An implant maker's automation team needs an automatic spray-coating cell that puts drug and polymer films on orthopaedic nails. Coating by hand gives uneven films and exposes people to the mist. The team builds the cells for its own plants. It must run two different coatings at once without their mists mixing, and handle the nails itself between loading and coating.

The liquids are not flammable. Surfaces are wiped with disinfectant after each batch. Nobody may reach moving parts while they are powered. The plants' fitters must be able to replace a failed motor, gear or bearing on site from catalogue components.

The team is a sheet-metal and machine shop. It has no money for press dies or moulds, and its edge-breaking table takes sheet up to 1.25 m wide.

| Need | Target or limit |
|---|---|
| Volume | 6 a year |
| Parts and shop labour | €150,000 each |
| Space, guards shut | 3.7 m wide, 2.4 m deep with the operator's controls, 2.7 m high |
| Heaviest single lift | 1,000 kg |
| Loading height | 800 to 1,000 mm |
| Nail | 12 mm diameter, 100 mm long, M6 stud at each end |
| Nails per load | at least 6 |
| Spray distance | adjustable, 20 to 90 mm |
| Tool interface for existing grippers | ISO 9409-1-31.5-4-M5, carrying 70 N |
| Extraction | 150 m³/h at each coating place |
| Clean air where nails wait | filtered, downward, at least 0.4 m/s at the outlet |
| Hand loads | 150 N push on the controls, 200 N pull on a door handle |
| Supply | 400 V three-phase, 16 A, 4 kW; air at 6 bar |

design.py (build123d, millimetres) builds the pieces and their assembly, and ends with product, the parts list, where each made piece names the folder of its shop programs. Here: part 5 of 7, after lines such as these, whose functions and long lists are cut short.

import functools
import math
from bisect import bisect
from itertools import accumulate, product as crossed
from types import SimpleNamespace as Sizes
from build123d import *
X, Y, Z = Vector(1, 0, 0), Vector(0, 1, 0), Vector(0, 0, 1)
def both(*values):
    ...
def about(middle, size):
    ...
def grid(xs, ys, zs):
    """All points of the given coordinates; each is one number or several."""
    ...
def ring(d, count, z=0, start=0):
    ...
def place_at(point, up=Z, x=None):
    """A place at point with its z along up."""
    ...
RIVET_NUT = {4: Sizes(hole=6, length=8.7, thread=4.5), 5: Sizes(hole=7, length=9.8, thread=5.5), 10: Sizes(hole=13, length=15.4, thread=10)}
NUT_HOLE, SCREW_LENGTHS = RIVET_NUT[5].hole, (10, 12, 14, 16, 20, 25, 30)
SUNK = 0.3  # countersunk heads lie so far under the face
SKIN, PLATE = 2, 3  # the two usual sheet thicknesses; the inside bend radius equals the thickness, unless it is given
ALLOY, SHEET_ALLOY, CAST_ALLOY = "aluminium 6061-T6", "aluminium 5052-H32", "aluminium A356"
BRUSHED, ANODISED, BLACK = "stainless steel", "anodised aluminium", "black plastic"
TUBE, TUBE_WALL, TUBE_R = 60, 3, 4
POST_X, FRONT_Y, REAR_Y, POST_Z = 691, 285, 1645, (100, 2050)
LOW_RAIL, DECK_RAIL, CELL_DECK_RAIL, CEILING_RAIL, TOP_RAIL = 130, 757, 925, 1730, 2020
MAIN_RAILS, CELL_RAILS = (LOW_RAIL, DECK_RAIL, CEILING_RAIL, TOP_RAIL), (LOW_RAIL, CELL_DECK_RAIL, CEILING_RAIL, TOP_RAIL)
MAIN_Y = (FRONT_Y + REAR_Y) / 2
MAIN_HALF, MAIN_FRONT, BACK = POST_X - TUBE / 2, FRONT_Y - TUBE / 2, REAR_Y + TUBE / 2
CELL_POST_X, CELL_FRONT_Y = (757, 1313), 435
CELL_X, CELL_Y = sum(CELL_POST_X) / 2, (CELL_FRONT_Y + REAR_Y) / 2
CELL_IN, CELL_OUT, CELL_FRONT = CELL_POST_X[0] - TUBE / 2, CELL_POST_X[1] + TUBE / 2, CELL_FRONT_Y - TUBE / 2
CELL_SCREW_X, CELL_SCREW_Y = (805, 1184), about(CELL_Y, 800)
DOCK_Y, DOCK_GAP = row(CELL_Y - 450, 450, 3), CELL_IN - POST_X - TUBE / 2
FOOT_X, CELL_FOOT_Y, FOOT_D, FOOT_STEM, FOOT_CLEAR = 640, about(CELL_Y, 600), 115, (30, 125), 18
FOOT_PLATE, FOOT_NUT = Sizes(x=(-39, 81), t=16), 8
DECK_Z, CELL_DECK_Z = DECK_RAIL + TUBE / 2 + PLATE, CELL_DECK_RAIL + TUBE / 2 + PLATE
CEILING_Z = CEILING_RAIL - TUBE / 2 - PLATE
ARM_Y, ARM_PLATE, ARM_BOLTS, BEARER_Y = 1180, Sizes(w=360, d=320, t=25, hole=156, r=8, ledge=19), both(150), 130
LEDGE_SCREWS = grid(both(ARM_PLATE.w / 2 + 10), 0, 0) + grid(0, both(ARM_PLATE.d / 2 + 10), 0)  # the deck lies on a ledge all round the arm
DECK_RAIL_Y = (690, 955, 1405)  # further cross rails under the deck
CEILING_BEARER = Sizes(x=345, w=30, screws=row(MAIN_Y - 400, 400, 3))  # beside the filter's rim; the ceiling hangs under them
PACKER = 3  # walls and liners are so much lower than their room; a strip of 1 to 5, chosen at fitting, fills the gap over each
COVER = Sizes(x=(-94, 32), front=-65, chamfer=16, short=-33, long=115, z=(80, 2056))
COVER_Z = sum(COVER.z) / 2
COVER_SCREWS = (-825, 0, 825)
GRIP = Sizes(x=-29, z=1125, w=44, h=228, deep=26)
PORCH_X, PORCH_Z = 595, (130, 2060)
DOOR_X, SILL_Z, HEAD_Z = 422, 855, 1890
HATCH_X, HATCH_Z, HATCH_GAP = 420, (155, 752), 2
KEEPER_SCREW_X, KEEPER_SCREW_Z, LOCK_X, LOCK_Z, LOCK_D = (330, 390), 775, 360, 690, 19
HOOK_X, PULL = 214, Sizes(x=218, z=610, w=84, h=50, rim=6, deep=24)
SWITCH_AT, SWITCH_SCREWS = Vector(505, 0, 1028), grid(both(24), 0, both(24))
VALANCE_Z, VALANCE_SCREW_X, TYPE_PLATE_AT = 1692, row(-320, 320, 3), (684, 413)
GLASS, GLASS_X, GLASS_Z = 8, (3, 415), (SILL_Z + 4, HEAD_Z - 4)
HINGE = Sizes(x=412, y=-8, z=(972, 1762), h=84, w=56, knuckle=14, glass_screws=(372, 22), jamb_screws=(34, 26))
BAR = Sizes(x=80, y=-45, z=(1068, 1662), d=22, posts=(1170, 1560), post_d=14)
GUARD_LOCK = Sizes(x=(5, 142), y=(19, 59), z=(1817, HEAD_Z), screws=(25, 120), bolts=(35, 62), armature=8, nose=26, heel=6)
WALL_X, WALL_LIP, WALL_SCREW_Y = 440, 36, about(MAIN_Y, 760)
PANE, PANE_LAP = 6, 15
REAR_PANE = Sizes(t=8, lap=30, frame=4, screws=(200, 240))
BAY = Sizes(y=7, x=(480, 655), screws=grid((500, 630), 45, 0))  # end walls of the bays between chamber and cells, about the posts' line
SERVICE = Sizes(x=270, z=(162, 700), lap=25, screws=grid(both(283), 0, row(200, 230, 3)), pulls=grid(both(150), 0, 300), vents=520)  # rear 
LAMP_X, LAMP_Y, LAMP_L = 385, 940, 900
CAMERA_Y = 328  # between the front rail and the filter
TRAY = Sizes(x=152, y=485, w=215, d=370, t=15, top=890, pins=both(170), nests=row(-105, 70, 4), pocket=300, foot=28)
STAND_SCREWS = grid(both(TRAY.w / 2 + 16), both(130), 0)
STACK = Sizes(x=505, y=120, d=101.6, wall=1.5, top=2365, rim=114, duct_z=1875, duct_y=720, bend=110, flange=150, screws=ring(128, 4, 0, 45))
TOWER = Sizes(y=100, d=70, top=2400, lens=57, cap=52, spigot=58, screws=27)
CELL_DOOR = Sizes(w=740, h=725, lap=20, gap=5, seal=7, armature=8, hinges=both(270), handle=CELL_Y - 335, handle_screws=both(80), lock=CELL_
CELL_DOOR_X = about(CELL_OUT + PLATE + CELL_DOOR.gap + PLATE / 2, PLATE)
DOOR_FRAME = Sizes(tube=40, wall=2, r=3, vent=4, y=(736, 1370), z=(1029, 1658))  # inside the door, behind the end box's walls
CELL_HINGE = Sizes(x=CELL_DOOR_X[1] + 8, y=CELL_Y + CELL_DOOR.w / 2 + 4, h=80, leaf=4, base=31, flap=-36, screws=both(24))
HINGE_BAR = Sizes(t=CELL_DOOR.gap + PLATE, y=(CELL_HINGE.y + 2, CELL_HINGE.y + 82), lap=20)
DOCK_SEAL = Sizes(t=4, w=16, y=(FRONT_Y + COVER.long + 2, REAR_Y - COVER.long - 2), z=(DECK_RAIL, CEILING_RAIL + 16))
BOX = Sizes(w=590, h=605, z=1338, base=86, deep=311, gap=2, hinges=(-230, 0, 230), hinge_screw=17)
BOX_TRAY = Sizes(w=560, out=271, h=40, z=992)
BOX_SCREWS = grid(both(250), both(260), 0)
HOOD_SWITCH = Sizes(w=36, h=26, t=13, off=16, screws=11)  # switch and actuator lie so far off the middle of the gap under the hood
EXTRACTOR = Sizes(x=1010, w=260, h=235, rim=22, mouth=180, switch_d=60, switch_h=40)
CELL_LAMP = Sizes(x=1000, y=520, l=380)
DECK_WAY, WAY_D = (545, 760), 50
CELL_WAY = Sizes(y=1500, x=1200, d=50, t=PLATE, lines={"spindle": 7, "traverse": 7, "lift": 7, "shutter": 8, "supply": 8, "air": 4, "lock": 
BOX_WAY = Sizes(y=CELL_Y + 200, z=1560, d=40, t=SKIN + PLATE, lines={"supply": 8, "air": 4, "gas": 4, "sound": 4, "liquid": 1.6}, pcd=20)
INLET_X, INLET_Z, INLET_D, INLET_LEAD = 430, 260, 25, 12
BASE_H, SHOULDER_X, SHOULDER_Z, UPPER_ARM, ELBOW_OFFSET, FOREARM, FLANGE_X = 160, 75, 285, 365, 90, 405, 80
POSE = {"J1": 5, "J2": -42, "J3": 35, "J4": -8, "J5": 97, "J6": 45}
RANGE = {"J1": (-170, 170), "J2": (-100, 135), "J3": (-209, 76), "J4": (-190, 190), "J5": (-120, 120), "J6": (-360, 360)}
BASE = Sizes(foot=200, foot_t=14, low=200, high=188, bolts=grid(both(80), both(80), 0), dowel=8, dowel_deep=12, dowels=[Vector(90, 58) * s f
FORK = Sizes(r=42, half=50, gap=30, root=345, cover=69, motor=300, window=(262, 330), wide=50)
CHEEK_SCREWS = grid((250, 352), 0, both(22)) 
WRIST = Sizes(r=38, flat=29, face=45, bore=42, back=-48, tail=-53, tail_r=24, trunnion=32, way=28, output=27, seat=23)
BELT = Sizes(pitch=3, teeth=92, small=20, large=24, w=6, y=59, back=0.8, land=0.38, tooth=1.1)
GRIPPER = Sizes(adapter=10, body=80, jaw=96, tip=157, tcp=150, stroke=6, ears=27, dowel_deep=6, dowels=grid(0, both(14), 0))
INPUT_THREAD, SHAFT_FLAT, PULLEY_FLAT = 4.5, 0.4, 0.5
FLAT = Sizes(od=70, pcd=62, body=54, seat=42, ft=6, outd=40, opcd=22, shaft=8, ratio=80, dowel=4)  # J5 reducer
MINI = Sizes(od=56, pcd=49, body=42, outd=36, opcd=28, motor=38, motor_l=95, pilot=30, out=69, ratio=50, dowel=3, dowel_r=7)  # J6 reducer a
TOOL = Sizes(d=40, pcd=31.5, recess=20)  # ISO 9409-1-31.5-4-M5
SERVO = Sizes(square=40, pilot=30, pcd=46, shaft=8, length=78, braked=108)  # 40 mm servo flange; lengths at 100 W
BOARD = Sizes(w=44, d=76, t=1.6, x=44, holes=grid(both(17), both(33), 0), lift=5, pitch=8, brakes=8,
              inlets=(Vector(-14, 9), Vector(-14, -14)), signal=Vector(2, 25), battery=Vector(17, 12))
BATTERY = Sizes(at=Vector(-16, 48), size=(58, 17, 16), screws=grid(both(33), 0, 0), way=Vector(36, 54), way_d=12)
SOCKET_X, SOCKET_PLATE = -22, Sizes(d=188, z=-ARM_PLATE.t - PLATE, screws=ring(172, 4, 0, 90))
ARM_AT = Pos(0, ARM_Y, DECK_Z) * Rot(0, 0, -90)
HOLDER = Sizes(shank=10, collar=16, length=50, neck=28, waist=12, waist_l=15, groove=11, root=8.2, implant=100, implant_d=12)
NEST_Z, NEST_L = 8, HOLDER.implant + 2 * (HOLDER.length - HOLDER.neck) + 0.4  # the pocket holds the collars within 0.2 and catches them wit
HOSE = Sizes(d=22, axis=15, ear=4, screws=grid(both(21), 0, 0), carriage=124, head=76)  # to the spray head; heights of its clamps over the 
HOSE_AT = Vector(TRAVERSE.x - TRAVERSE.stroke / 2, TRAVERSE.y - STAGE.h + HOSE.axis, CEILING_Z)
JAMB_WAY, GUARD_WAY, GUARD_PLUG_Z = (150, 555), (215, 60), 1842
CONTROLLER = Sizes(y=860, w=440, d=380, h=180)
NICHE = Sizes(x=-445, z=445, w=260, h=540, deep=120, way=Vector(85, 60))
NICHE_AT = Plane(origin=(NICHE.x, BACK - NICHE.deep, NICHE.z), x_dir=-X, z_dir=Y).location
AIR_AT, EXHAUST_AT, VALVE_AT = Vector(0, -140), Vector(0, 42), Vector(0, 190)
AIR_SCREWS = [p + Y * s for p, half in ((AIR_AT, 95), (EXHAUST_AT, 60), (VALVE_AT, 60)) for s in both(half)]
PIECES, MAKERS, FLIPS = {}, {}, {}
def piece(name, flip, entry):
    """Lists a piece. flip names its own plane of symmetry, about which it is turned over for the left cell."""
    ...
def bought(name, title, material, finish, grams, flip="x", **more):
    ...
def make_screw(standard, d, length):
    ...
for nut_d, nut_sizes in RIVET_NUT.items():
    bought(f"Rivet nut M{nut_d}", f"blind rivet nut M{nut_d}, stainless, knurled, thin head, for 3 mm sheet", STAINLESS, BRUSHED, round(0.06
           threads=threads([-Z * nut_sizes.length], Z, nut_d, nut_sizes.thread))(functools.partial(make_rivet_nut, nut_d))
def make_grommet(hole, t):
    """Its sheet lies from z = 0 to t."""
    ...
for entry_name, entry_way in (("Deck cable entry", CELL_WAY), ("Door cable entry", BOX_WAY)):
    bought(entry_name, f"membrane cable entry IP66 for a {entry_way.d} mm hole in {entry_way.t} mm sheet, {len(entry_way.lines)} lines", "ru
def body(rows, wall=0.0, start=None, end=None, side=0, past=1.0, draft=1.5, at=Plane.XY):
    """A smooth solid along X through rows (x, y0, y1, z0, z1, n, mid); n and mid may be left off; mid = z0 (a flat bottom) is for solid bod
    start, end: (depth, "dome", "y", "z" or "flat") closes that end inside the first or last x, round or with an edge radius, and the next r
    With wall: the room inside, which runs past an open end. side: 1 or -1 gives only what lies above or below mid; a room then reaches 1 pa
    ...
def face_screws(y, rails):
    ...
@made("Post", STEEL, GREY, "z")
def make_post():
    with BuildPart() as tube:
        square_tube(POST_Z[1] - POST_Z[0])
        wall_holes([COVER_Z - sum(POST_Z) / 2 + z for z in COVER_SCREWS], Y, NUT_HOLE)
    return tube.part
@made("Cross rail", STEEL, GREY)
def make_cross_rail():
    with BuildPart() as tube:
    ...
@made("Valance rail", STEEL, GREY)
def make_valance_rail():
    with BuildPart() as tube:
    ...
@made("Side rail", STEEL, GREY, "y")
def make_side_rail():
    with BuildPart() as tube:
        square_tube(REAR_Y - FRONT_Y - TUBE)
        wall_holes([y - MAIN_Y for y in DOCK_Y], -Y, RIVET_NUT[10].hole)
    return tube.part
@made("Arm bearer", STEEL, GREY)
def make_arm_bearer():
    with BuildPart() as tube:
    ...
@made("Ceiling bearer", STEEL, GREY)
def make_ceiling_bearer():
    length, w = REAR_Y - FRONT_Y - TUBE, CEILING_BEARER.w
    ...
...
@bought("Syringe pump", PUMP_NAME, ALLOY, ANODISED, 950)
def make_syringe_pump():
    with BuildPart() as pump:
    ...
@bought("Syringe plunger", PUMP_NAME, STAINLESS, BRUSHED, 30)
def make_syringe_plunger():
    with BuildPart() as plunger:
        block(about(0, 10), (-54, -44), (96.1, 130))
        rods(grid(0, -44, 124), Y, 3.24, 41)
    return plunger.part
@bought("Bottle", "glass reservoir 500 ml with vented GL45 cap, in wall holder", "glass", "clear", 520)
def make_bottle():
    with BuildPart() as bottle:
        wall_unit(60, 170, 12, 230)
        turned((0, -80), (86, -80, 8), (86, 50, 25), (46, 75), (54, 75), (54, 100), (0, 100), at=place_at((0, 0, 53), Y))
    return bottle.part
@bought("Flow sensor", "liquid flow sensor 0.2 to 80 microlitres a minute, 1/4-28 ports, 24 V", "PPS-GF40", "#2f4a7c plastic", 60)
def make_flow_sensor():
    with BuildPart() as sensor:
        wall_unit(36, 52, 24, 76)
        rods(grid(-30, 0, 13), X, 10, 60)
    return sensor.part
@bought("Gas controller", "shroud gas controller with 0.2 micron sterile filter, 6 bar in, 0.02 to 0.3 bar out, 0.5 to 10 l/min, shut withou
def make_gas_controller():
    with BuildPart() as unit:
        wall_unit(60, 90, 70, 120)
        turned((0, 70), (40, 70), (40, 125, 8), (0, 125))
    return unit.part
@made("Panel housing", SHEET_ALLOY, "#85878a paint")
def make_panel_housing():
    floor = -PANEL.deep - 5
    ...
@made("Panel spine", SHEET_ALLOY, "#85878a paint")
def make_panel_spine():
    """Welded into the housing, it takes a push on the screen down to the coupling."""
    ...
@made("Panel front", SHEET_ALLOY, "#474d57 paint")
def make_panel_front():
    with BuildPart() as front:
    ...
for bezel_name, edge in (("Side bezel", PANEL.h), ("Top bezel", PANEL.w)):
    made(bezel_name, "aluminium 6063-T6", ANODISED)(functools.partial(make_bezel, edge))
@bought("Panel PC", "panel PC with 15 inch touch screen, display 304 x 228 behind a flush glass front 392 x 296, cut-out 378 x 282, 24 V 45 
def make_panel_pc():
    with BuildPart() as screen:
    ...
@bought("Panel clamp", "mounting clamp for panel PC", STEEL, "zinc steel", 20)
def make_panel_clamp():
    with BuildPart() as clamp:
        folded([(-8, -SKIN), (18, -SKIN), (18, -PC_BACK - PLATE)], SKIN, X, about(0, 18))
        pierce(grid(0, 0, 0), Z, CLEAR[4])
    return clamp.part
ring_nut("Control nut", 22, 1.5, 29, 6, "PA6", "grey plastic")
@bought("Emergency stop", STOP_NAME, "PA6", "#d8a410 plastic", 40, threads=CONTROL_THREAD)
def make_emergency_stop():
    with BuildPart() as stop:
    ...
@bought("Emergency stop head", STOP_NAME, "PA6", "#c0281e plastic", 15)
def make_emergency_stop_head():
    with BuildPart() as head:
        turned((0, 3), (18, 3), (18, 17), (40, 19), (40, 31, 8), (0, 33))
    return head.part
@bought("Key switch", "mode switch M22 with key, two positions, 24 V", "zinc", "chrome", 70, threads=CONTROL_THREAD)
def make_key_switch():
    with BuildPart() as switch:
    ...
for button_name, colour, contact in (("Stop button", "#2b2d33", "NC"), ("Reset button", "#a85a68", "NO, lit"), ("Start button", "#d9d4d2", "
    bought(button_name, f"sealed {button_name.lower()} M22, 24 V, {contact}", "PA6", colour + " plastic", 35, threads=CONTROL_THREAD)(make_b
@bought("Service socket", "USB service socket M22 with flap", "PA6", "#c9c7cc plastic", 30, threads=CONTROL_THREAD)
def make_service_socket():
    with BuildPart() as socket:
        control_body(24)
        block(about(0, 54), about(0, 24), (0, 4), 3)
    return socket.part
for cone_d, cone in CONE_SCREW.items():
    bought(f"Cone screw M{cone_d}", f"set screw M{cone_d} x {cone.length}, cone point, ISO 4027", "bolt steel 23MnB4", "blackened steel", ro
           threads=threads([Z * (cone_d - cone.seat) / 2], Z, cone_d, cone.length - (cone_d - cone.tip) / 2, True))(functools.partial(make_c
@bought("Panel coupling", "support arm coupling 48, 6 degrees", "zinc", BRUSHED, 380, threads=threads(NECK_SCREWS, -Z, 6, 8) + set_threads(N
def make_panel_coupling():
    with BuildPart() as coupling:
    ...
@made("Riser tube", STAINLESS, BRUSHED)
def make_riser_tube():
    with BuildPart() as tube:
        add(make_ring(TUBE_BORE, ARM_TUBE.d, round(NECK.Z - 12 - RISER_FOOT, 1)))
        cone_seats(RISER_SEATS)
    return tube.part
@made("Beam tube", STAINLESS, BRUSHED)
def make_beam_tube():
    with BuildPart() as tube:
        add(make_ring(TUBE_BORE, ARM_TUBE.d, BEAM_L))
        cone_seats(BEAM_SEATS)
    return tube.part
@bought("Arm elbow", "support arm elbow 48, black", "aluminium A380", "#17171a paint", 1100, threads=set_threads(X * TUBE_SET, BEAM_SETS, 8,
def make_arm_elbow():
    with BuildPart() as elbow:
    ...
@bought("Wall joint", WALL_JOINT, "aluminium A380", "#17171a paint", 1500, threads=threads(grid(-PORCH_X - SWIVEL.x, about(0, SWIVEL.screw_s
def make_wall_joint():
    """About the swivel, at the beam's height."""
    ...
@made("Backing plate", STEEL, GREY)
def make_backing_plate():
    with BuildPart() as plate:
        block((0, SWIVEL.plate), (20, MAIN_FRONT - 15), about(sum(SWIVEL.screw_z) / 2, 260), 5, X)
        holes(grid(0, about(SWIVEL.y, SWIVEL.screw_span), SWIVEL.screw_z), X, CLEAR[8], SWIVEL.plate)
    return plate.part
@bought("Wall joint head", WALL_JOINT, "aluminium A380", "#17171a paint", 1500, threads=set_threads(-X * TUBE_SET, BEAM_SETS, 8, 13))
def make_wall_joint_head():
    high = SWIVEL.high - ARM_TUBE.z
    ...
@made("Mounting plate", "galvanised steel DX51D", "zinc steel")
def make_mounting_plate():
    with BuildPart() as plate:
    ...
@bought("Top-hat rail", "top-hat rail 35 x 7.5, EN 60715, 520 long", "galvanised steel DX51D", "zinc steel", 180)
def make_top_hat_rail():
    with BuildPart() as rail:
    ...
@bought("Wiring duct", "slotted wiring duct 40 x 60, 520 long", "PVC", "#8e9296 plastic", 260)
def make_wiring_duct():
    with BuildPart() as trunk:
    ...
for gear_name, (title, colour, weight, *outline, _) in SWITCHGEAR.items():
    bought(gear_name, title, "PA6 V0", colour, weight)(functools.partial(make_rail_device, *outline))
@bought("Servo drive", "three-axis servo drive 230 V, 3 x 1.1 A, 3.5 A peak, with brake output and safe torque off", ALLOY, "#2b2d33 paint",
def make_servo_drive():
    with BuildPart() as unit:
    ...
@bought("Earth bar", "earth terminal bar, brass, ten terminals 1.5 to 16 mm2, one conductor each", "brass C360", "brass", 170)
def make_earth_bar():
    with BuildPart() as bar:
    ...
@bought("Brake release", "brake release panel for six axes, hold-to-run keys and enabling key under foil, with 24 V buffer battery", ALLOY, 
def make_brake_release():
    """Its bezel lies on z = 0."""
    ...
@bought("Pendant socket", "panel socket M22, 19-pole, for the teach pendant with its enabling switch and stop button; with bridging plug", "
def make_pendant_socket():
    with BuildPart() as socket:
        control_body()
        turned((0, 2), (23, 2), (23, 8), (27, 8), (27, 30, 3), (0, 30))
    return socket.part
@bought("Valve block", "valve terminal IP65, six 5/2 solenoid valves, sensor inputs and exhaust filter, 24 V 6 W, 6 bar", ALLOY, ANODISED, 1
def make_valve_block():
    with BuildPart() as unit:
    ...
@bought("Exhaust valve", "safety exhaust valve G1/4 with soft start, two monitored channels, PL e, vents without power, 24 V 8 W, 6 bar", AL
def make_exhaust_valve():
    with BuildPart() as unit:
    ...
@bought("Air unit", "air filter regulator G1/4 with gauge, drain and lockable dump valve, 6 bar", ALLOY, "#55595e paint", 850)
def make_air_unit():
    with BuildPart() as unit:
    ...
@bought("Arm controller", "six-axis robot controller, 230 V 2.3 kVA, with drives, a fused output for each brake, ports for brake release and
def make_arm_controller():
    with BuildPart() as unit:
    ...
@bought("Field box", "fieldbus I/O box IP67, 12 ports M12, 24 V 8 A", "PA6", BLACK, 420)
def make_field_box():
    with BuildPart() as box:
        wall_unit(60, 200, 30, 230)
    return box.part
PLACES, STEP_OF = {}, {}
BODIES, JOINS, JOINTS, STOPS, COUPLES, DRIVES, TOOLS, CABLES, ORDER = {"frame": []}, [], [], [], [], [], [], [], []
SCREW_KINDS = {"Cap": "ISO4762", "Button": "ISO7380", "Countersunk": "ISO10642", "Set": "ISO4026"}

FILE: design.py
class Bench:
    """Places copies in one set of coordinates, on one body, and notes the steps of assembly. side = -1 mirrors all about x = 0."""

    def __init__(self, at=Location(), body="frame", side=1, steps=ORDER, name=None):
        self.at, self.body, self.side, self.steps, self.name = at, body, side, steps, name

    def on(self, at=Location(), body=None, side=None):
        return Bench(self.at * at, body or self.body, side or self.side, self.steps, self.name)

    def into(self, other):
        return Bench(self.at, self.body, self.side, other.steps, other.name)

    def group(self, name):
        return Bench(self.at, self.body, self.side, [], name)

    def point(self, p):
        x, y, z = (self.at * Location(Vector(p))).position
        return [round(v, 4) + 0.0 for v in (self.side * x, y, z)]

    def way(self, v):
        return [round((a - b) / 1000, 6) + 0.0 for a, b in zip(self.point(Vector(v) * 1000), self.point((0, 0, 0)))]

    def copy(self, name, place=Location()):
        place = self.at * (place if isinstance(place, Location) else Location(Vector(place)))
        if self.side < 0:
            plane = Plane(place)
            origin, x, z = (Vector(-v.X, v.Y, v.Z) for v in (plane.origin, plane.x_dir, plane.z_dir))
            place = Plane(origin=origin, x_dir=-x if FLIPS[name] == "x" else x, z_dir=-z if FLIPS[name] == "z" else z).location
        PLACES.setdefault(name, []).append(place)
        BODIES.setdefault(self.body, []).append(f"{name}-{len(PLACES[name])}")
        return BODIES[self.body][-1]

    def step(self, copies, way=Z, travel=100, path=None):
        move = {"path": [self.way(v) for v in path]} if path else {"from": self.way(way), "travel": travel}
        self.steps.append({"put": copies, **move})
        STEP_OF.update({copy: (self.steps, self.steps[-1]) for copy in copies})
        return copies

    def put(self, name, *places, join=None, to=(), **move):
        """One step: copies of a piece, each joined to the copies named. Gives the copy's name, or a list of several."""
        copies = self.step([self.copy(name, place) for place in places or [Location()]], **move)
        JOINS.extend([copy, other, join] for copy in copies for other in ([to] if isinstance(to, str) else to))
        return copies[0] if len(copies) == 1 else copies

    def fit(self, group, **move):
        self.steps.append({"group": group.name, "steps": group.steps})
        self.step(["@" + group.name], **move)

    def screws(self, kind, d, length, points, up, sunk=0, then=(), singly=False):
        """sunk: how deep the heads lie; then: their way on from there to the open."""
        name = f"{kind} screw M{d}x{length}"
        if name not in PIECES:
            piece(name, "x", {"bought": f"{SCREW_KINDS[kind]} M{d}x{length}", "finish": BRUSHED if kind == "Button" else "zinc steel"})(functools.partial(make_screw, SCREW_KINDS[kind], d, length))
        for batch in [[p] for p in points] if singly else [points]:
            self.put(name, *[place_at(p, up) for p in batch], way=up, travel=length + sunk + 2, path=then and [up * (length + sunk + 2), *then])

    def rivet_nuts(self, d, points, up, path=None):
        """Each goes into its sheet or tube as soon as that is in place, and all welds beside it are made."""
        welded, hosts = {copy for *pair, how in JOINS if how == "weld" for copy in pair}, {}
        for p in points:
            hosts.setdefault(sheet_at(self.point(p - up + Plane(p, z_dir=up).x_dir * (RIVET_NUT[d].hole / 2 + 1))), []).append(place_at(p, up))
        for host, places in hosts.items():
            steps, step = STEP_OF[host]
            after = steps.index(step) + 1
            while after < len(steps) and welded.intersection(steps[after].get("put", ())):
                after += 1
            self.put(f"Rivet nut M{d}", *places, way=up, travel=RIVET_NUT[d].length + 2, path=path, join="crimp", to=host)
            steps.insert(after, self.steps.pop())

    def fix(self, points, up, grip, kind="Button", d=5, sunk=0, then=(), singly=False):
        """Screws with their heads at points, through so much grip into rivet nuts."""
        length = next(n for n in SCREW_LENGTHS if n > grip + RIVET_NUT[d].length)
        self.rivet_nuts(d, [p - up * grip for p in points], up, then and [up * (grip + length + sunk + 2), *then])
        self.screws(kind, d, length, points, up, sunk, then, singly)

    def grommet(self, hole, t, point, up, host):
        name = f"Grommet {hole}x{t}"
        if name not in PIECES:
            bought(name, f"cable grommet for a {hole} mm hole in {t} mm sheet", "rubber EPDM", "black rubber", hole // 5)(functools.partial(make_grommet, hole, t))
        self.put(name, place_at(point, up), way=-up, travel=20, join="snap", to=host)

    def joint(self, name, kind, at, axis, span=None, **more):
        """A joint on this body; gives the bench of the body that it moves. A mirrored hinge keeps its sense."""
        way = [v * (self.side if kind == "hinge" else 1) + 0.0 for v in self.way(axis)]
        JOINTS.append({"name": name, "type": kind, "on": self.body, "moves": name, "at": self.point(at), "axis": way, **({"range": list(span)} if span else {}), **more})
        return self.on(body=name)

    def via(self, *points):
        """Corners of a cable's way on this body."""
        return [(self.body, Vector(self.point(p))) for p in points]


def sheet_at(point):
    """The copy of a sheet or tube piece in whose metal a point lies."""
    for name, places in reversed(PLACES.items()):
        if "folder" in PIECES[name] and PIECES[name]["material"] not in (ALLOY, CAST_ALLOY, "PA12"):
            for k, place in enumerate(places):
                if MAKERS[name]().is_inside((place.inverse() * Location(point)).position):
                    return f"{name}-{k + 1}"


def cable(d, *runs, finish="black rubber", radius=None):
    """A cable along the corners of several runs, bent round each at four diameters unless a radius is given."""
    corners = [p for run in runs for p in run]
    legs = [b[1] - a[1] for a, b in zip(corners, corners[1:])]
    through = [(*corners[0], legs[0])]
    for k, ((owner, p), a, b) in enumerate(zip(corners[1:], legs, legs[1:])):
        room = min((p - through[-1][1]).length, b.length * (1 if k == len(legs) - 2 else 0.5))
        lead = min((radius or 4 * d) * math.tan(math.radians(a.get_angle(b)) / 2), room)
        through += [(owner, p - a.normalized() * lead, a), (owner, p + b.normalized() * lead, b)]
    through.append((*corners[-1], legs[-1]))
    apart = [q for p, q in zip(through, through[1:]) if (q[1] - p[1]).length > 0.5]
    CABLES.append({"d": d, "finish": finish, "through": [[owner, [round(v, 2) for v in p], [round(v, 4) for v in way.normalized()]] for owner, p, way in through[:1] + apart]})


def drive(joint, fixed, moving, rated, peak, speed, brake=False):
    DRIVES.append({"joint": joint, "by": [fixed, moving], "rated": rated, "peak": peak, "speed": speed, "brake": brake})


def copies(name):
    return [place * MAKERS[name]() for place in PLACES[name]]


EARTHS = {}


def earth(bench, name, point, up, toward, host):
    """A stud on bare metal with its lug; notes the first corners of its wire."""
    stud = bench.on(place_at(point, up, toward))
    stud.put("Earth stud", travel=20, join="weld", to=host)
    stud.put("Earth lug", Z, travel=20)
    stud.put("Earth nut", Z * 2, travel=20)
    EARTHS[name] = stud.via((22, 0, 4), (45, 0, 4))


def weld(bench, name, place, to, way, travel=TUBE + 20):
    return bench.put(name, place, way=way, travel=travel, join="weld", to=to)


def fit_dowel_pair(bench, round_pin, diamond, points, host, travel):
    """A round pin centres, and a diamond pin, relieved along the line between them, clocks."""
    first, second = points
    bench.put(round_pin, first, travel=travel, join="press", to=host)
    bench.put(diamond, place_at(second, Z, (second - first).normalized()), travel=travel, join="press", to=host)


def fit_feet(bench, points):
    for p in points:
        foot = bench.on(Pos(p)).group(f"foot {len(PLACES.get('Foot pad', [])) + 1}")
        foot.step([foot.copy("Foot pad"), foot.copy("Foot stem")])
        foot.put("Foot nut", Z * (POST_Z[0] - FOOT_PLATE.t - FOOT_NUT), travel=60)
        bench.fit(foot, way=-Z, travel=70)


def fit_frame(bench, xs, ys, heights, cross, side):
    """Four posts and four rings of rails, MAG welded. Gives the posts by (x, y), and the cross and side rails by (y or x, z)."""
    posts = {(x, y): bench.put("Post", Plane(origin=(x, y, sum(POST_Z) / 2), x_dir=Z, z_dir=Y if x > xs[0] else -Y).location) for x in xs for y in ys}
    rails = {}
    for z in heights:
        for y, out in zip(ys, (-Y, Y)):
            turn = Rot(0, 0, 0) if out == -Y else Rot(180, 0, 0) if cross == "Cell cross rail" else Rot(0, 0, 180)
            rails[y, z] = weld(bench, "Valance rail" if (y, z) == (FRONT_Y, CEILING_RAIL) else cross, Pos(sum(xs) / 2, y, z) * turn, [posts[x, y] for x in xs], out)
        for x, out in zip(xs, (-X, X)):
            turn = Rot(0, 0, 90 * out.X) if side == "Cell side rail" or out == X else Rot(0, 0, 90) * Rot(180, 0, 0)
            rails[x, z] = weld(bench, side, Pos(x, sum(ys) / 2, z) * turn, [posts[x, y] for y in ys], out)
    return posts, rails


def fit_main_frame(main):
    posts, rails = fit_frame(main, both(POST_X), (FRONT_Y, REAR_Y), MAIN_RAILS, "Cross rail", "Side rail")
    for y, z in [(CONTROLLER.y, LOW_RAIL), *crossed((TRAY.y, *DECK_RAIL_Y), [DECK_RAIL])]:
        weld(main, "Cross rail", Pos(0, y, z), [rails[x, z] for x in both(POST_X)], Z)
    for y in about(ARM_Y, 2 * BEARER_Y):
        weld(main, "Arm bearer", Pos(0, y, DECK_Z - ARM_PLATE.t - TUBE / 2), [rails[x, DECK_RAIL] for x in both(POST_X)], -Z)
    for s in (1, -1):
        weld(main, "Ceiling bearer", Pos(s * CEILING_BEARER.x, MAIN_Y, CEILING_RAIL) * Rot(0, 0, 90), [rails[y, CEILING_RAIL] for y in (FRONT_Y, REAR_Y)], Z)
        for y in (FRONT_Y, REAR_Y):
            weld(main.on(side=s), "Foot plate", Pos(FOOT_X, y, POST_Z[0]), [posts[s * POST_X, y], rails[y, LOW_RAIL]], -Z, 20)
        for z in (LOW_RAIL, TOP_RAIL):
            weld(main.on(side=s), "Docking strip", Pos(CELL_IN - DOCK_GAP / 2, 0, z), rails[s * POST_X, z], X)
    front = [rails[FRONT_Y, z] for z in MAIN_RAILS]
    floor = weld(main, "Porch floor", Pos(), front[0], -Y)
    jambs = [weld(main, f"{hand} jamb", Pos(), [floor, *front[1:3]], Z) for hand in ("Right", "Left")]
    for name in ("Sill", "Door head"):
        weld(main, name, Pos(), jambs, -Y, 300)
    sides = [weld(main, f"{hand} porch side", Pos(), [floor, *front[1:]], Z) for hand in ("Right", "Left")]
    weld(main, "Porch roof", Pos(), sides, Z)
    fit_feet(main, grid(both(FOOT_X), (FRONT_Y, REAR_Y), 0))
    earth(main, "frame", (460, FRONT_Y + TUBE / 2, DECK_RAIL), Y, -Z, front[1])
    for s, jamb in zip((1, -1), jambs):
        main.on(side=s).grommet(WAY_D, PLATE, (DOOR_X, *JAMB_WAY), X, jamb)
        fit_exhaust(main.on(side=s))
    seat = main.on(ARM_AT)
    fit_dowel_pair(seat, "Base dowel", "Base diamond pin", BASE.dowels, seat.put("Arm plate"), 30)
    seat.screws("Cap", 10, 25, grid(both(BEARER_Y), ARM_BOLTS, -ARM_PLATE.t - TUBE_WALL), -Z, TUBE)
    deck = main.put("Deck", (0, 0, DECK_Z - PLATE), path=[Z * 30, Y * 1500])
    main.fix(main_sheet_screws(DECK_Z), Z, PLATE)
    main.screws("Button", 5, 10, [p + Vector(0, ARM_Y, DECK_Z) for p in LEDGE_SCREWS], Z)
    for x in both(DECK_WAY[0]):
        main.grommet(WAY_D, PLATE, (x, DECK_WAY[1], DECK_Z), -Z, deck)


def fit_cover(bench, x, y, name="Post cover"):
    """A blue cover with its cap on the post at x, y; a rear one is the front one turned over."""
    hand = "Right" if bench.side > 0 else "Left"
    cover = bench.group(f"{hand.lower()} cover {x} {y}")
    at = Pos(x, y, COVER_Z) * Rot(180 if y == REAR_Y else 0, 0, 0)
    shell = cover.put(name.format(hand), at)
    cover.put("Post cap", Pos(0, 0, COVER.z[1] - SKIN / 2 - COVER_Z) * at, join="weld", to=shell)
    if name != "Post cover":
        cover.put("Post grip", (x + GRIP.x, y + COVER.front, GRIP.z), way=-Y, join="snap", to=shell)
    if (bench.side * x, y) == (-POST_X, FRONT_Y):
        cover.put("Type plate", (TYPE_PLATE_AT[0], y + COVER.front, TYPE_PLATE_AT[1]), way=-Y, join="glue", to=shell)
    bench.fit(cover, way=Y if y == REAR_Y else -Y, travel=200)
    bench.fix(grid(x + COVER.x[1], y, [COVER_Z + z for z in COVER_SCREWS]), X, SKIN)


def fit_bay_wall(half, y, inward):
    turn, path = Rot(180 * (inward < 0), 0, 0), [Y * inward * 60, X * 300]
    half.put("Bay wall", Pos(0, y, (DECK_Z + WALL_TOP) / 2) * turn, path=path)
    half.put("Bay packer", Pos(0, y + inward * BAY.screws[0].Y, WALL_TOP + PACKER / 2) * turn, path=[Y * inward * 70, -Z * 50, X * 300])
    for z, up, grip in ((DECK_Z + SKIN, Z, SKIN), (WALL_TOP - SKIN, -Z, SKIN + PACKER)):
        half.fix([Vector(p.X, y + inward * p.Y, z) for p in BAY.screws], up, grip, then=[up * 100, X * 300])


def fit_chamber(main):
    ceiling = main.put("Ceiling", (0, 0, CEILING_Z), way=Y, travel=1500)
    main.fix(main_sheet_screws(CEILING_Z) + ceiling_bearer_screws(CEILING_Z), -Z, PLATE)
    for s, hand in ((1, "Right"), (-1, "Left")):
        half = main.on(side=s)
        half.grommet(WAY_D, PLATE, (*DECK_WAY, CEILING_Z), Z, ceiling)
        fit_bay_wall(half, FRONT_Y, 1)
        wall = half.group(f"{hand.lower()} wall")
        sheet = wall.put(f"{hand} chamber wall")
        wall.put("Side pane", (WALL_X + SKIN + PANE / 2, 0, 0), way=X, join="glue", to=sheet)  # bonded with silicone
        half.fit(wall, way=Y, travel=1500)
        half.fix(wall_screws(DECK_Z + SKIN), Z, SKIN)
        half.put("Wall packer", Pos(wall_screws(0)[0].X, 0, WALL_TOP + PACKER / 2) * Rot(0, 0, 90), way=Y, travel=1500)
        half.fix(wall_screws(WALL_TOP - SKIN), -Z, SKIN + PACKER)
        fit_bay_wall(half, REAR_Y, -1)
        half.put("Chamber lamp", (LAMP_X, LAMP_Y, CEILING_Z), way=-Z)
        half.fix(grid(LAMP_X, about(LAMP_Y, LAMP_L - 20), CEILING_Z - SKIN), -Z, SKIN, then=[-Z * 100, -Y * 1500])
        stand = half.on(Pos(TRAY.x, TRAY.y, DECK_Z))
        shelf = stand.put("Tray stand")
        stand.fix([p + Z * PLATE for p in STAND_SCREWS], Z, PLATE, sunk=150, then=[-Y * 900])
        top = half.on(Pos(TRAY.x, TRAY.y, TRAY.top - TRAY.t))
        top.rivet_nuts(5, grid(0, TRAY.pins, 0), Z)
        top.put("Locating pin", *grid(0, TRAY.pins, 0), travel=20)
        tray = top.put("Tray", join="rests", to=shelf)
        for k, y in enumerate(TRAY.nests[:3], 1):  # with the two in the spindles they make eight, a full load
            holder = top.on(Pos(0, y, NEST_Z + HOLDER.shank / 2)).group(f"{hand.lower()} tray holder {k}")
            JOINS.extend([end, tray, "rests"] for end in fit_holder(holder))
            top.fit(holder)
    main.put("Camera", (0, CAMERA_Y, CEILING_Z), way=-Z)
    main.fix(grid(both(40), CAMERA_Y, CEILING_Z - SKIN), -Z, SKIN)
    main.put("Fan filter unit", (0, 0, CEILING_Z + PLATE), travel=400)
    main.fix(filter_screws(CEILING_Z + PLATE + SKIN), Z, SKIN)
    main.put("Valance", way=-Y, travel=300)
    main.fix(grid(VALANCE_SCREW_X, MAIN_FRONT - SKIN, CEILING_RAIL), -Y, SKIN)


def fit_exhaust(half):
    """The stack with its flange, two bends and two ducts; the last two seams are TIG welded in place, and the short duct waits for the cell's extractor."""
    x, z, r, hand = STACK.x, STACK.duct_z, STACK.bend, "right" if half.side > 0 else "left"
    run = half.group(f"{hand} exhaust")
    long = run.put("Long duct", place_at((x, STACK.y + r, z), Y))
    front = run.put("Duct bend", place_at((x, STACK.y + r, z), -Y, Z), way=-Y, join="weld", to=long)
    rear = run.put("Duct bend", place_at((x, STACK.duct_y - r, z), Y, X), way=Y, join="weld", to=long)
    half.fit(run, path=[Y * 400, Z * 400])
    top = half.on(Pos(x, STACK.y, 0)).group(f"{hand} stack")
    stack = top.put("Stack", Z * (z + r), join="weld", to=front)
    top.put("Stack flange", Z * PORCH_Z[1], way=-Z, join="weld", to=stack)
    top.put("Stack rim", Z * (STACK.top - 4), join="weld", to=stack)
    half.fit(top)
    half.fix([p + Vector(x, STACK.y, PORCH_Z[1] + PLATE) for p in STACK.screws], Z, PLATE)
    half.put("Short duct", place_at((x + r, STACK.duct_y, z), X), way=X, travel=200, join="weld", to=rear)


def fit_cell_door(half, hand):
    """The door in a cell's end wall, with its lock; gives the door's bench and its sheet."""
    wall, (inner, outer) = CELL_OUT + PLATE, CELL_DOOR_X
    lock = half.put("Cell lock", Z * WINDOW_MID, path=[-X * 10, Y * 120, X * 100])
    half.screws("Button", 5, 14, cell_lock_screws(wall, WINDOW_MID), X)
    leaf = half.group(f"{hand} cell door")
    door = leaf.joint(f"{hand} cell door", "hinge", (CELL_HINGE.x, CELL_HINGE.y, WINDOW_MID + CELL_DOOR.hinges[0]), Z, (0, 90))
    sheet = door.put("Cell door", X * (inner + outer) / 2)
    frame, first = door.on(Pos(inner - DOOR_FRAME.tube / 2, sum(DOOR_FRAME.y) / 2, sum(DOOR_FRAME.z) / 2)), []
    for name, across, ways in (("Door rail", "Door stile", (Z, -Z)), ("Door stile", "Door rail", (Y, -Y))):  # TIG welded at the mitres, and stitched to the sheet
        places = [Plane(origin=out * (DOOR_MEMBERS[across] - DOOR_FRAME.tube) / 2, x_dir=X.cross(out), z_dir=X).location for out in ways]
        first = [weld(frame, name, place, [sheet, *first], -X) for place in places]
    door.put("Cell door seal", X * (inner - CELL_DOOR.seal / 2), way=-X, join="glue", to=sheet)
    JOINTS[-1]["holds_by"] = [lock, door.put("Cell lock armature", (inner - CELL_DOOR.armature / 2, 0, WINDOW_MID), way=-X)]
    door.screws("Button", 5, 10, cell_armature_bolts(outer, WINDOW_MID), X)
    door.put("Cell handle", (outer, CELL_DOOR.handle, WINDOW_MID), way=X)
    door.screws("Button", 5, 12, cell_handle_screws(inner), -X)
    for z in CELL_DOOR.hinges:
        pin = (CELL_HINGE.x, CELL_HINGE.y, WINDOW_MID + z)
        hinge = leaf.step([leaf.copy("Cell hinge base", pin), door.copy("Cell hinge flap", pin)], X)
    STOPS.append({"joint": door.body, "at": JOINTS[-1]["range"][1], "between": hinge})
    door.fix(cell_hinge_screws(outer + CELL_HINGE.leaf, CELL_HINGE.flap, WINDOW_MID), X, CELL_HINGE.leaf)
    half.fit(leaf, way=X)
    half.screws("Button", 5, 14, cell_hinge_screws(outer + CELL_HINGE.leaf, CELL_HINGE.base, WINDOW_MID), X)
    MOVING[hand].door = door.into(half)
    return MOVING[hand].door, sheet


def fit_hood_switch(bench, name, off):
    z = BOX.base + BOX.gap / 2 + off
    bench.put(name, (BOX.w / 2 - SKIN, 0, z), way=-X)
    bench.screws("Button", 4, 8, hood_switch_screws(BOX.w / 2, z), X)


def fit_end_box(door, panel, hand):
    door.put("Box tray", (CELL_DOOR_X[1] + BOX_TRAY.out / 2, CELL_Y, BOX_TRAY.z), way=X)
    door.fix([p + X * (CELL_DOOR_X[1] + PLATE) for p in BOX_TRAY_SCREWS], X, PLATE)
    box = door.on(BOX_AT)
    pin = Vector(-BOX.w / 2 - HOOD_PIN, 0, BOX.base + BOX.gap / 2)
    swing = box.joint(f"{hand} hood", "hinge", pin, -Y, (0, 100))
    hinge, base = JOINTS[-1], box.put(f"{hand.title()} end box")
    box.fix([p + Z * SKIN for p in BOX_SCREWS], Z, SKIN)
    box.put("Door cable entry", (BOX_WAY.y - CELL_Y, BOX_WAY.z - BOX.z, SKIN - BOX_WAY.t / 2), travel=20, join="snap", to=panel)
    catch = box.put("Hood catch", (BOX.w / 2 - SKIN, -70, BOX.base), way=-X, join="glue", to=base)
    fit_hood_switch(box, "Hood switch", -HOOD_SWITCH.off)
    fit_dosing(box, hand)
    lid = swing.group(f"{hand} hood")
    hinge["holds_by"] = [catch, lid.put("Hood", Pos(0, 0, BOX.deep) * Rot(180, 0, 0))]
    fit_hood_switch(lid, "Hood switch actuator", HOOD_SWITCH.off)
    box.fit(lid, travel=300)
    for y in BOX.hinges:
        box.step([box.copy("Hood hinge base", pin + Y * y), swing.copy("Hood hinge flap", pin + Y * y)], -X, 20)
    for bench, s in ((box, -1), (swing, 1)):
        bench.fix(grid(-BOX.w / 2 - 4, BOX.hinges, pin.Z + s * (BOX.hinge_screw + BOX.gap / 2)), -X, 4)


def fit_cell(half, hand):
    cell = half.group(f"{hand} cell")
    posts, rails = fit_frame(cell, CELL_POST_X, (CELL_FRONT_Y, REAR_Y), CELL_RAILS, "Cell cross rail", "Cell side rail")
    for x, y in crossed(CELL_POST_X, CELL_FOOT_Y):
        weld(cell, "Foot plate", Pos(x, y, POST_Z[0]) * Rot(0, 0, 90 if y < CELL_Y else -90), rails[x, LOW_RAIL], -Z, 20)
    fit_feet(cell, grid(CELL_POST_X, CELL_FOOT_Y, 0))
    earth(cell, f"{hand} cell", (CELL_POST_X[0] + TUBE / 2, 850, CELL_DECK_RAIL), X, -Z, rails[CELL_POST_X[0], CELL_DECK_RAIL])
    linings, lips = ((CELL_DECK_Z, Z), (CEILING_Z, -Z)), ((CELL_DECK_Z, Z, PLATE), (WALL_TOP, -Z, PLATE + PACKER))
    cell.put("Rear liner", Z * WINDOW_MID, path=[-Y * 60, X * 700])
    cell.put("Cell end packer", (0, REAR_Y, WINDOW_Z[1] + PACKER / 2), way=Y)
    for z, up, grip in lips:
        cell.fix(grid(CELL_SCREW_X, REAR_Y, z), up, grip, then=[up * 100, Y * 200])
    sheets = []
    for name, (z, up) in zip(("Cell deck", "Cell ceiling"), linings):
        sheets.append(cell.put(name, Z * z - up * PLATE / 2, way=X, travel=700))
        cell.fix(grid(CELL_POST_X[0], CELL_SCREW_Y, z), up, PLATE)
    for x, turn, inward in zip(CELL_POST_X, (0, 90), (X, -X)):  # bonded with silicone
        cell.put("Post sheath", Pos(x, CELL_FRONT_Y, WINDOW_MID) * Rot(0, 0, turn), path=[(inward + Y) * 80, Y * 200, X * 700], join="glue", to=posts[x, CELL_FRONT_Y])
    cell.put("Deck cable entry", (CELL_WAY.x, CELL_WAY.y, CELL_DECK_Z - PLATE / 2), travel=20, join="snap", to=sheets[0])
    cell.put("Extractor", (EXTRACTOR.x, STACK.duct_y, CEILING_Z + PLATE), travel=400)
    cell.fix(extractor_screws(CEILING_Z + PLATE + SKIN), Z, SKIN)
    cell.put("Cell lamp", Pos(CELL_LAMP.x, CELL_LAMP.y, CEILING_Z) * Rot(0, 0, 90), way=-Z)
    cell.fix(grid(about(CELL_LAMP.x, CELL_LAMP.l - 20), CELL_LAMP.y, CEILING_Z - SKIN), -Z, SKIN)
    clamp = cell.on(place_at(HOSE_AT, -Z, Y))
    clamp.put("Hose clamp")
    clamp.fix(lifted(HOSE.screws, HOSE.ear), Z, HOSE.ear)
    window = cell.on(Pos(0, 0, WINDOW_MID)).group(f"{hand} window")
    window.put("Cell pane", way=Y, join="glue", to=window.put("Window frame"))  # bonded with silicone
    cell.fit(window, way=-Y)
    cell.put("Cell end packer", (0, CELL_FRONT_Y, WINDOW_Z[1] + PACKER / 2), way=-Y)
    for z, up, grip in lips:
        cell.fix(grid(CELL_SCREW_X, CELL_FRONT_Y, z), up, grip, then=[up * 100, Y * 200, X * 700])
    fit_station(cell, hand)
    cell.put("Side liner", Z * WINDOW_MID, way=X)
    cell.put("Side liner packer", Pos(CELL_POST_X[1], 0, WALL_TOP + PACKER / 2) * Rot(0, 0, 90), way=X)
    for z, up, grip in lips:
        cell.fix(grid(CELL_POST_X[1], CELL_SCREW_Y, z + up.Z * SKIN), up, grip + SKIN, then=[up * 100, -X * 700])
    wall = cell.put("Gate wall", (CELL_IN - PLATE / 2, 0, 0), way=-X)
    cell.put("Docking seal", *grid(CELL_IN - PLATE - DOCK_SEAL.t / 2, 0, DOCK_SEAL.z), way=-X, join="glue", to=wall)
    cell.fix(grid(CELL_IN - PLATE, CELL_SCREW_Y, CELL_RAILS[1:3]), -X, PLATE)
    fit_gate(cell, hand)
    half.fit(cell, way=X, travel=300)
    for z, way in ((LOW_RAIL, [Z * 100, X * 700]), (TOP_RAIL, [Z * 100])):
        half.fix(grid(CELL_IN + TUBE_WALL, DOCK_Y, z), X, TUBE_WALL + DOCK_GAP, "Cap", 10, sunk=TUBE, then=way)


def fit_cell_skin(half, hand):
    for name, y, out, rails in (("Upper cell front", CELL_FRONT, -Y, CELL_RAILS[2:]), ("Lower cell front", CELL_FRONT, -Y, CELL_RAILS[:2]), ("Cell back", BACK, Y, CELL_RAILS)):
        half.put(name, Y * y + out * SKIN / 2, way=out)
        half.fix(grid(CELL_SCREW_X, y + out.Y * SKIN, rails), out, SKIN)
    half.put("Cell roof", (0, 0, POST_Z[1] + SKIN / 2))
    half.fix(cell_sheet_screws(POST_Z[1] + SKIN), Z, SKIN)
    fit_cover(half, CELL_POST_X[1], CELL_FRONT_Y, "{} grip cover")
    fit_cover(half, CELL_POST_X[1], REAR_Y)
    half.put("End panel", (CELL_OUT + PLATE / 2, 0, 0), way=X)
    half.fix([p for p in grid(CELL_OUT + PLATE, CELL_SCREW_Y, CELL_RAILS) if p not in hinge_bar_screws(CELL_OUT + PLATE)], X, PLATE)
    half.put("Hinge bar", X * (CELL_OUT + PLATE + HINGE_BAR.t / 2), way=X)
    half.fix(hinge_bar_screws(CELL_OUT + PLATE + HINGE_BAR.t), X, PLATE + HINGE_BAR.t)
    fit_end_box(*fit_cell_door(half, hand), hand)


def fit_front(main):
    front = main.group("front")
    earth(front, "surround", (500, SKIN, 900), Y, -Z, front.put("Front surround"))
    hatch = front.group("hatch")  # its locks turn a quarter, then it tips out and lifts off its hooks; drawn locked, without joints
    sheet = hatch.put("Hatch")
    hatch.put("Hatch hook", *grid(both(HOOK_X), 0, HATCH_Z[0]), way=Y, join="weld", to=sheet)
    earth(hatch, "hatch", (370, SKIN, 300), Y, -Z, sheet)
    hatch.put("Hatch pull", *grid(both(PULL.x), 0, PULL.z), way=-Y, join="snap", to=sheet)
    hatch.put("Cam lock", *grid(both(LOCK_X), 0, LOCK_Z), way=-Y)
    hatch.put("Lock nut", *[place_at(p, Y) for p in grid(both(LOCK_X), SKIN, LOCK_Z)], way=Y)
    front.fit(hatch, way=Y)
    for s in (1, -1):
        keeper = front.on(side=s).group(f"keeper {s}")
        keeper.put("Lock keeper", (LOCK_X, 0, KEEPER_SCREW_Z))
        front.fit(keeper, way=Y)
        front.on(side=s).fix(grid(KEEPER_SCREW_X, 0, KEEPER_SCREW_Z), -Y, SKIN)
    front.put("Lock cam", *grid(both(LOCK_X), 0, LOCK_Z), way=Y)
    front.screws("Button", 5, 10, grid(both(LOCK_X), 19, LOCK_Z), Y)
    switch = front.on(Pos(SWITCH_AT))
    case = switch.put("Main switch", way=Y)
    switch.put("Main switch plate", way=-Y)
    switch.screws("Button", 4, 16, [p - Y * 3 for p in SWITCH_SCREWS], -Y, 3)
    knob = switch.joint("main switch", "hinge", (0, 0, 0), -Y, (0, 90)).put("Main switch knob", way=-Y)
    JOINTS[-1]["holds_by"] = [case, knob]
    main.fit(front, way=-Y)
    main.fix(surround_screws(), -Y, SKIN)


def fit_door(half, hand):
    lock_y = sum(GUARD_LOCK.y) / 2
    lock = half.put("Guard lock", (0, lock_y, 0), way=-Z)
    half.grommet(12, PLATE, (*GUARD_WAY, HEAD_Z), Z, "Door head-1")
    half.fix(grid(GUARD_LOCK.screws, lock_y, HEAD_Z - 20), -Z, 20, "Cap", sunk=55, then=[-Z * 60, -Y * 100])
    leaf = half.group(f"{hand} door")
    door = leaf.joint(f"{hand} door", "hinge", (HINGE.x, HINGE.y, HINGE.z[0]), Z, (0, 90))
    door.put("Glass door", (0, SKIN + GLASS / 2, 0))
    for y, way in ((SKIN, -Y), (SKIN + GLASS, Y)):
        door.put("Glass washer", *[place_at(p, way) for p in glass_screws(y) + grid(BAR.x, y, BAR.posts)], way=way)
        door.put("Armature washer", *[place_at(p, way) for p in armature_bolts(y)], way=way)
    JOINTS[-1]["holds_by"] = [lock, door.put("Guard lock armature", Y * (GUARD_LOCK.y[0] - GUARD_LOCK.armature / 2), way=Y)]
    door.screws("Button", 6, 16, armature_bolts(SKIN - 1), -Y)
    door.put("Handle post", *[place_at(p, -Y) for p in grid(BAR.x, SKIN - 1, BAR.posts)], way=-Y)
    door.put("Handle bar", (BAR.x, BAR.y, sum(BAR.z) / 2), way=-Y)
    door.screws("Button", 6, 55, grid(BAR.x, SKIN + GLASS + 1, BAR.posts), Y)
    for z in HINGE.z:
        leaf.step([leaf.copy("Door hinge leaf", (HINGE.x, HINGE.y, z)), door.copy("Door hinge clamp", (HINGE.x, HINGE.y, z))], -Y)
    door.screws("Button", 6, 16, glass_screws(SKIN + GLASS + 1), Y)
    half.fit(leaf, way=-Y)
    for z in HINGE.z:  # reached through the open back
        half.fix(grid(DOOR_X - 4, HINGE.jamb_screws[0], [z + s for s in both(HINGE.jamb_screws[1])]), -X, 4, sunk=30, then=[Z * (sum(BAR.z) / 2 - z), Y * 1900])


def fit_top_and_back(main):
    main.put("Roof", (0, 0, POST_Z[1]))
    main.fix(main_sheet_screws(POST_Z[1] + SKIN), Z, SKIN)
    foot = main.on(Pos(0, TOWER.y, PORCH_Z[1]))
    below = foot.put("Tower foot")
    foot.fix(grid(both(TOWER.screws), 0, 4), Z, 4)
    for k, name in enumerate([*LENSES, "Tower sounder"]):
        below = foot.put(name, Z * (LENS_Z + k * TOWER.lens), join="press", to=below)  # a bayonet
    back = main.on(Pos(0, BACK, 0)).group("back")
    panel = back.put("Rear panel", way=Y)
    niche = back.on(back.at.inverse() * NICHE_AT)
    shell = niche.put("Air niche", way=-Z, join="weld", to=panel)
    earth(back, "rear", (460, 0, 600), -Y, -Z, panel)
    niche.grommet(WAY_D, SKIN, NICHE.way + Z * SKIN, -Z, shell)
    for name, at in (("Air unit", AIR_AT), ("Exhaust valve", EXHAUST_AT), ("Valve block", VALVE_AT)):
        niche.put(name, at + Z * SKIN, travel=NICHE.deep + 10)
    niche.fix(lifted(AIR_SCREWS, 2 * SKIN), Z, SKIN, sunk=NICHE.deep)
    back.put("Rear pane", way=-Y)
    back.put("Rear pane frame", -Y * REAR_PANE.t, way=-Y)
    back.screws("Button", 5, 14, rear_pane_screws(SKIN), Y)
    back.put("Inlet gland", place_at((INLET_X, SKIN, INLET_Z), Y), way=Y)
    back.put("Gland nut", place_at((INLET_X, 0, INLET_Z), -Y), way=-Y)
    main.fit(back, way=Y, travel=200)
    main.fix(face_screws(BACK + SKIN, MAIN_RAILS), Y, SKIN)
    cover = main.on(Pos(0, BACK + 2 * SKIN, 0) * Rot(0, 0, 180)).group("service cover")
    cover.put("Hatch pull", *SERVICE.pulls, way=-Y, join="snap", to=cover.put("Service cover"))
    main.fit(cover, way=Y)
    cover.into(main).fix(SERVICE.screws, -Y, SKIN)


def span(joint):
    return [limit - POSE[joint] for limit in RANGE[joint]]


def fit_cartridge(j, joint, case, output, rotor, link, speed):
    """Builds a cartridge on the bench and screws it into its link. case, output and rotor are benches on the three bodies, in the cartridge's coordinates."""
    name, number, width = j.name, j.bearing[0], j.bearing[3]
    unit = case.group(f"{joint} cartridge")
    out, spin = output.into(unit), rotor.into(unit)
    _, flex, wave = unit.step([unit.copy(f"{name} reducer housing"), out.copy(f"{name} reducer output"), spin.copy(f"{name} reducer input")])
    out.put(f"{name} dowel", j.dowel + Z * j.out, join="press", to=flex, travel=20)
    shaft = spin.put(f"{name} rotor shaft", way=-Z, travel=20)
    magnets = spin.put(f"{name} magnet ring", way=-Z, travel=60, join="glue", to=shaft)
    spin.screws("Cap", j.im, j.lengths[2], lifted(j.input_screws, j.rear), -Z)
    shell = unit.group(f"{joint} stator")
    housing = shell.put(f"{name} motor housing")
    inner, outer = shell.step([spin.copy(f"Bearing {number} inner ring", Z * (j.wall - width)), shell.copy(f"Bearing {number} outer ring", Z * (j.wall - width))], Z, 80)
    stator = shell.put(f"{name} stator", travel=80, join="glue", to=housing)
    unit.fit(shell, way=-Z, travel=110)
    brake, _ = unit.step([unit.copy(f"{name} brake"), spin.copy(f"{name} brake disc")], -Z, 40)
    spin.put(f"{name} encoder ring", way=-Z, travel=20)
    spin.screws("Set", 3, 6, [j.ring_screw + X * (6 - SHAFT_FLAT)], X)
    unit.put(f"{name} encoder reader", way=-Z, travel=20)
    unit.screws("Cap", 3, 30, lifted(j.brake_screws, j.brake_back - 7), -Z)
    unit.put(f"{name} motor plug", way=-X, travel=20, join="glue", to=brake)
    JOINS.extend([[inner, shaft, "press"], [outer, housing, "glue"]])
    case.fit(unit, travel=140)
    case.screws("Cap", j.m, j.lengths[0], lifted(j.flange_screws, j.ft), Z)
    case.put(f"{name} lip seal", travel=20, join="press", to=link)
    COUPLES.append({"follows": f"{joint} rotor", "drive": joint, "ratio": -j.ratio, "between": [wave, flex], "unit": True})
    drive(joint, stator, magnets, *j.rating, speed, brake=True)


def fit_wear_sleeve(j, output, link):
    output.put(f"{j.name} wear sleeve", way=-Z, travel=20, join="glue", to=link)


def fit_output(j, output, link, floor=None):
    if floor:
        output.screws("Countersunk", j.om, 20, lifted(TURRET_SCREWS, j.out + floor - SUNK), Z, then=[Z * 220])  # straight in through the crown
    else:
        output.screws("Cap", j.om, j.lengths[1], lifted(j.output_screws, j.out + j.floor), Z, 8)
    output.put(f"{j.name} liner", travel=150, join="glue", to=link)


def fit_lid(bench, name):
    lid = bench.on(LIDS[name].at)
    lid.put(name, travel=20)
    lid.screws("Cap", 3, 10, lifted(LIDS[name].screws, 2), Z)

def fit_wrist(fore, fork):
    """J5, J6 and the gripper. fore is the forearm, with x along it."""
    pitch = fore.on(J5_AT)
    wrist = fore.joint("J5", "hinge", (FOREARM, 0, 0), Y, span("J5")).on(Pos(FOREARM, 0, 0) * Rot(0, POSE["J5"] + 90, 0))
    wave = pitch.joint("J5 input", "hinge", (0, 0, 0), Z)
    housing = wrist.put("Wrist housing", travel=100)
    turning = wrist.on(place_at((0, 0, 0), Y))
    idle, idle_wrist = (b.on(Rot(180, 0, 0)) for b in (pitch, turning))
    pivot = idle_wrist.group("trunnion")  # the bearing is pressed on at the bench, by its inner ring
    trunnion = pivot.put("Trunnion")
    inner, outer = pivot.step([pivot.copy("Bearing 6807 inner ring", Z * (FORK.gap + 3)), idle.copy("Bearing 6807 outer ring", Z * (FORK.gap + 3))], -Z, 30)
    idle_wrist.fit(pivot, travel=40)  # the anvil backs the wrist housing through the reducer's empty seat; the outer ring slides in with retaining compound
    JOINS.extend([[inner, trunnion, "press"], [trunnion, housing, "press"], [outer, fork, "glue"]])
    gear = pitch.group("J5 reducer")
    _, flex, shaft = gear.step([gear.copy("Wrist reducer housing"), turning.copy("Wrist reducer output"), wave.copy("Wrist reducer input")])
    turning.into(gear).put("Wrist dowel", place_at(WRIST_DOWEL, -Z, lifted([WRIST_DOWEL], 0)[0].normalized()), way=-Z, travel=20, join="press", to=flex)
    pitch.fit(gear, travel=40)
    pitch.screws("Cap", 3, 12, ring(FLAT.pcd, 6, FLAT.seat + FLAT.ft), Z)
    turning.screws("Cap", 3, 8, ring(FLAT.opcd, 6, WRIST.seat), -Z)
    idle_wrist.put("Trunnion liner", travel=40, join="glue", to=trunnion)
    seat = fore.on(place_at((FORK.motor, FORK.half, 0), Y))
    unit = seat.group("J5 motor")
    rotor = unit.joint("J5 rotor", "hinge", (0, 0, 0), Z)
    motor, spindle = unit.step([unit.copy("Wrist servo"), rotor.copy("Wrist servo rotor")])
    unit.put("Motor plate", travel=20)
    unit.screws("Button", 4, 8, lifted(SERVO_EARS, SKIN), Z)
    seat.fit(unit, travel=SERVO.braked + 20)
    fore.screws("Button", 4, 10, [p + Y * (FORK.half + SKIN) for p in MOTOR_PLATE_SCREWS], Y)
    pulleys = []
    for name, hub in (("Motor pulley", rotor.into(fore).on(Pos(0, 0, BELT.y - FORK.half))), ("Reducer pulley", wave.on(Pos(0, 0, BELT.y)))):
        pulleys.append(hub.put(name, travel=20))
        hub.screws("Set", 3, 4, [X * (FLAT.shaft / 2 - PULLEY_FLAT + 4)], X, 4)
    belt = seat.copy("Wrist belt", Z * (BELT.y - FORK.half))
    fore.steps.append({"put": [belt], "in_place": "wound"})  # it is endless, and laid over the pulleys with the motor slid forward in its slots
    COUPLES.append({"follows": "J5 input", "drive": "J5", "ratio": -FLAT.ratio, "between": [shaft, flex], "unit": True})
    COUPLES.append({"follows": "J5 rotor", "drive": "J5 input", "between": pulleys, "belt": belt})
    drive("J5", motor, spindle, 16, 30, 300, brake=True)
    for s in (1, -1):
        fore.put("Cheek cover", place_at((0, s * FORK.half, 0), Y * s), way=Y * s, travel=30)
        fore.screws("Cap", 3, 10, [p + Y * s * (FORK.half + 4) for p in CHEEK_SCREWS], Y * s)

    tool = wrist.joint("J6", "hinge", (0, 0, 0), Z, span("J6")).on(Rot(0, 0, POSE["J6"]))
    rotor = wrist.joint("J6 rotor", "hinge", (0, 0, 0), Z)
    motor, spindle = wrist.step([wrist.copy("Flange servo"), rotor.copy("Flange servo rotor")], Z, MINI.motor_l + 10)
    _, flex, cam = wrist.step([wrist.copy("Flange reducer housing"), tool.copy("Flange reducer output"), rotor.copy("Flange wave generator")], Z, 30)
    JOINS.append([cam, spindle, "glue"])
    wrist.screws("Cap", 3, 16, ring(MINI.pcd, 6, MINI_Z + 5), Z)
    COUPLES.append({"follows": "J6 rotor", "drive": "J6", "ratio": -MINI.ratio, "between": [cam, flex], "unit": True})
    drive("J6", motor, spindle, 3.5, 8.3, 480, brake=True)
    tool.put("Flange diamond pin", FLANGE_DOWEL, travel=20, join="press", to=flex)
    flange = tool.put("Tool flange", travel=20)
    tool.screws("Cap", 3, 12, lifted(FLANGE_SCREWS, FLANGE_X - 4), Z)
    hand = tool.on(Pos(0, 0, FLANGE_X))
    hand.put("Tool dowel", *ring(TOOL.pcd, 1), travel=20, join="press", to=flange)  # the gripper closes its hole
    adapter = hand.put("Gripper adapter", travel=20)
    fit_dowel_pair(hand, "Flange dowel", "Flange diamond pin", lifted(GRIPPER.dowels, GRIPPER.adapter), adapter, 20)
    hand.screws("Cap", 5, 12, ring(TOOL.pcd, 4, 4, 45), Z)
    jaws = [hand.on(Rot(0, 0, turn)).joint(name, "slide", (JAW_X[0], 0, GRIPPER.body), -X, (0, GRIPPER.stroke)) for name, turn in (("grip", 0), ("second jaw", 180))]
    fingers = hand.group("gripper")
    case, *slides = fingers.step([fingers.copy("Gripper body"), *[jaw.copy("Gripper jaw") for jaw in jaws]])
    for jaw in jaws:
        jaw.into(fingers).put("Finger", travel=30)
        jaw.into(fingers).screws("Cap", 3, 20, [Vector(JAW_X[1], 0, p.Z) for p in FINGER_SCREWS], X)
    hand.fit(fingers, travel=20)
    hand.screws("Cap", 4, 12, grid(0, both(GRIPPER.ears), GRIPPER.adapter + 5), Z)
    for name, slide in zip(("grip", "second jaw"), slides):  # one motor in the gripper moves both jaws together
        drive(name, case, slide, 60, 60, 50)
    TOOLS.append({"on": case, "at": hand.point(Z * GRIPPER.tcp), "payload_kg": 6.4})  # 7 kg with the gripper
    return wrist, hand


def fit_socket_plate(deck):
    """The arm's leads hang down through the arm plate; they are connected there, and coil up in the base as the plate is lifted."""
    tray = deck.on(Pos(0, 0, SOCKET_PLATE.z)).group("socket plate")
    tray.grommet(BATTERY.way_d, PLATE, BATTERY.way, Z, tray.put("Socket plate"))
    tray.put("Arm socket", X * SOCKET_X, way=-Z)
    tray.put("Panel nut", (SOCKET_X, 0, PLATE))
    posts = [p + X * BOARD.x for p in BOARD.holes]
    tray.put("Board spacer", *lifted(posts, PLATE))
    tray.put("Junction board", (BOARD.x, 0, PLATE + BOARD.lift))
    tray.screws("Cap", 3, 10, lifted(posts, PLATE + BOARD.lift + BOARD.t), Z)
    tray.put("Encoder battery", place_at(BATTERY.at, -Z), way=-Z)
    tray.screws("Button", 3, 6, [p + BATTERY.at - Z * SKIN for p in BATTERY.screws], -Z)
    deck.fit(tray, way=-Z, travel=250)
    deck.screws("Button", 5, 10, lifted(SOCKET_PLATE.screws, SOCKET_PLATE.z), -Z)
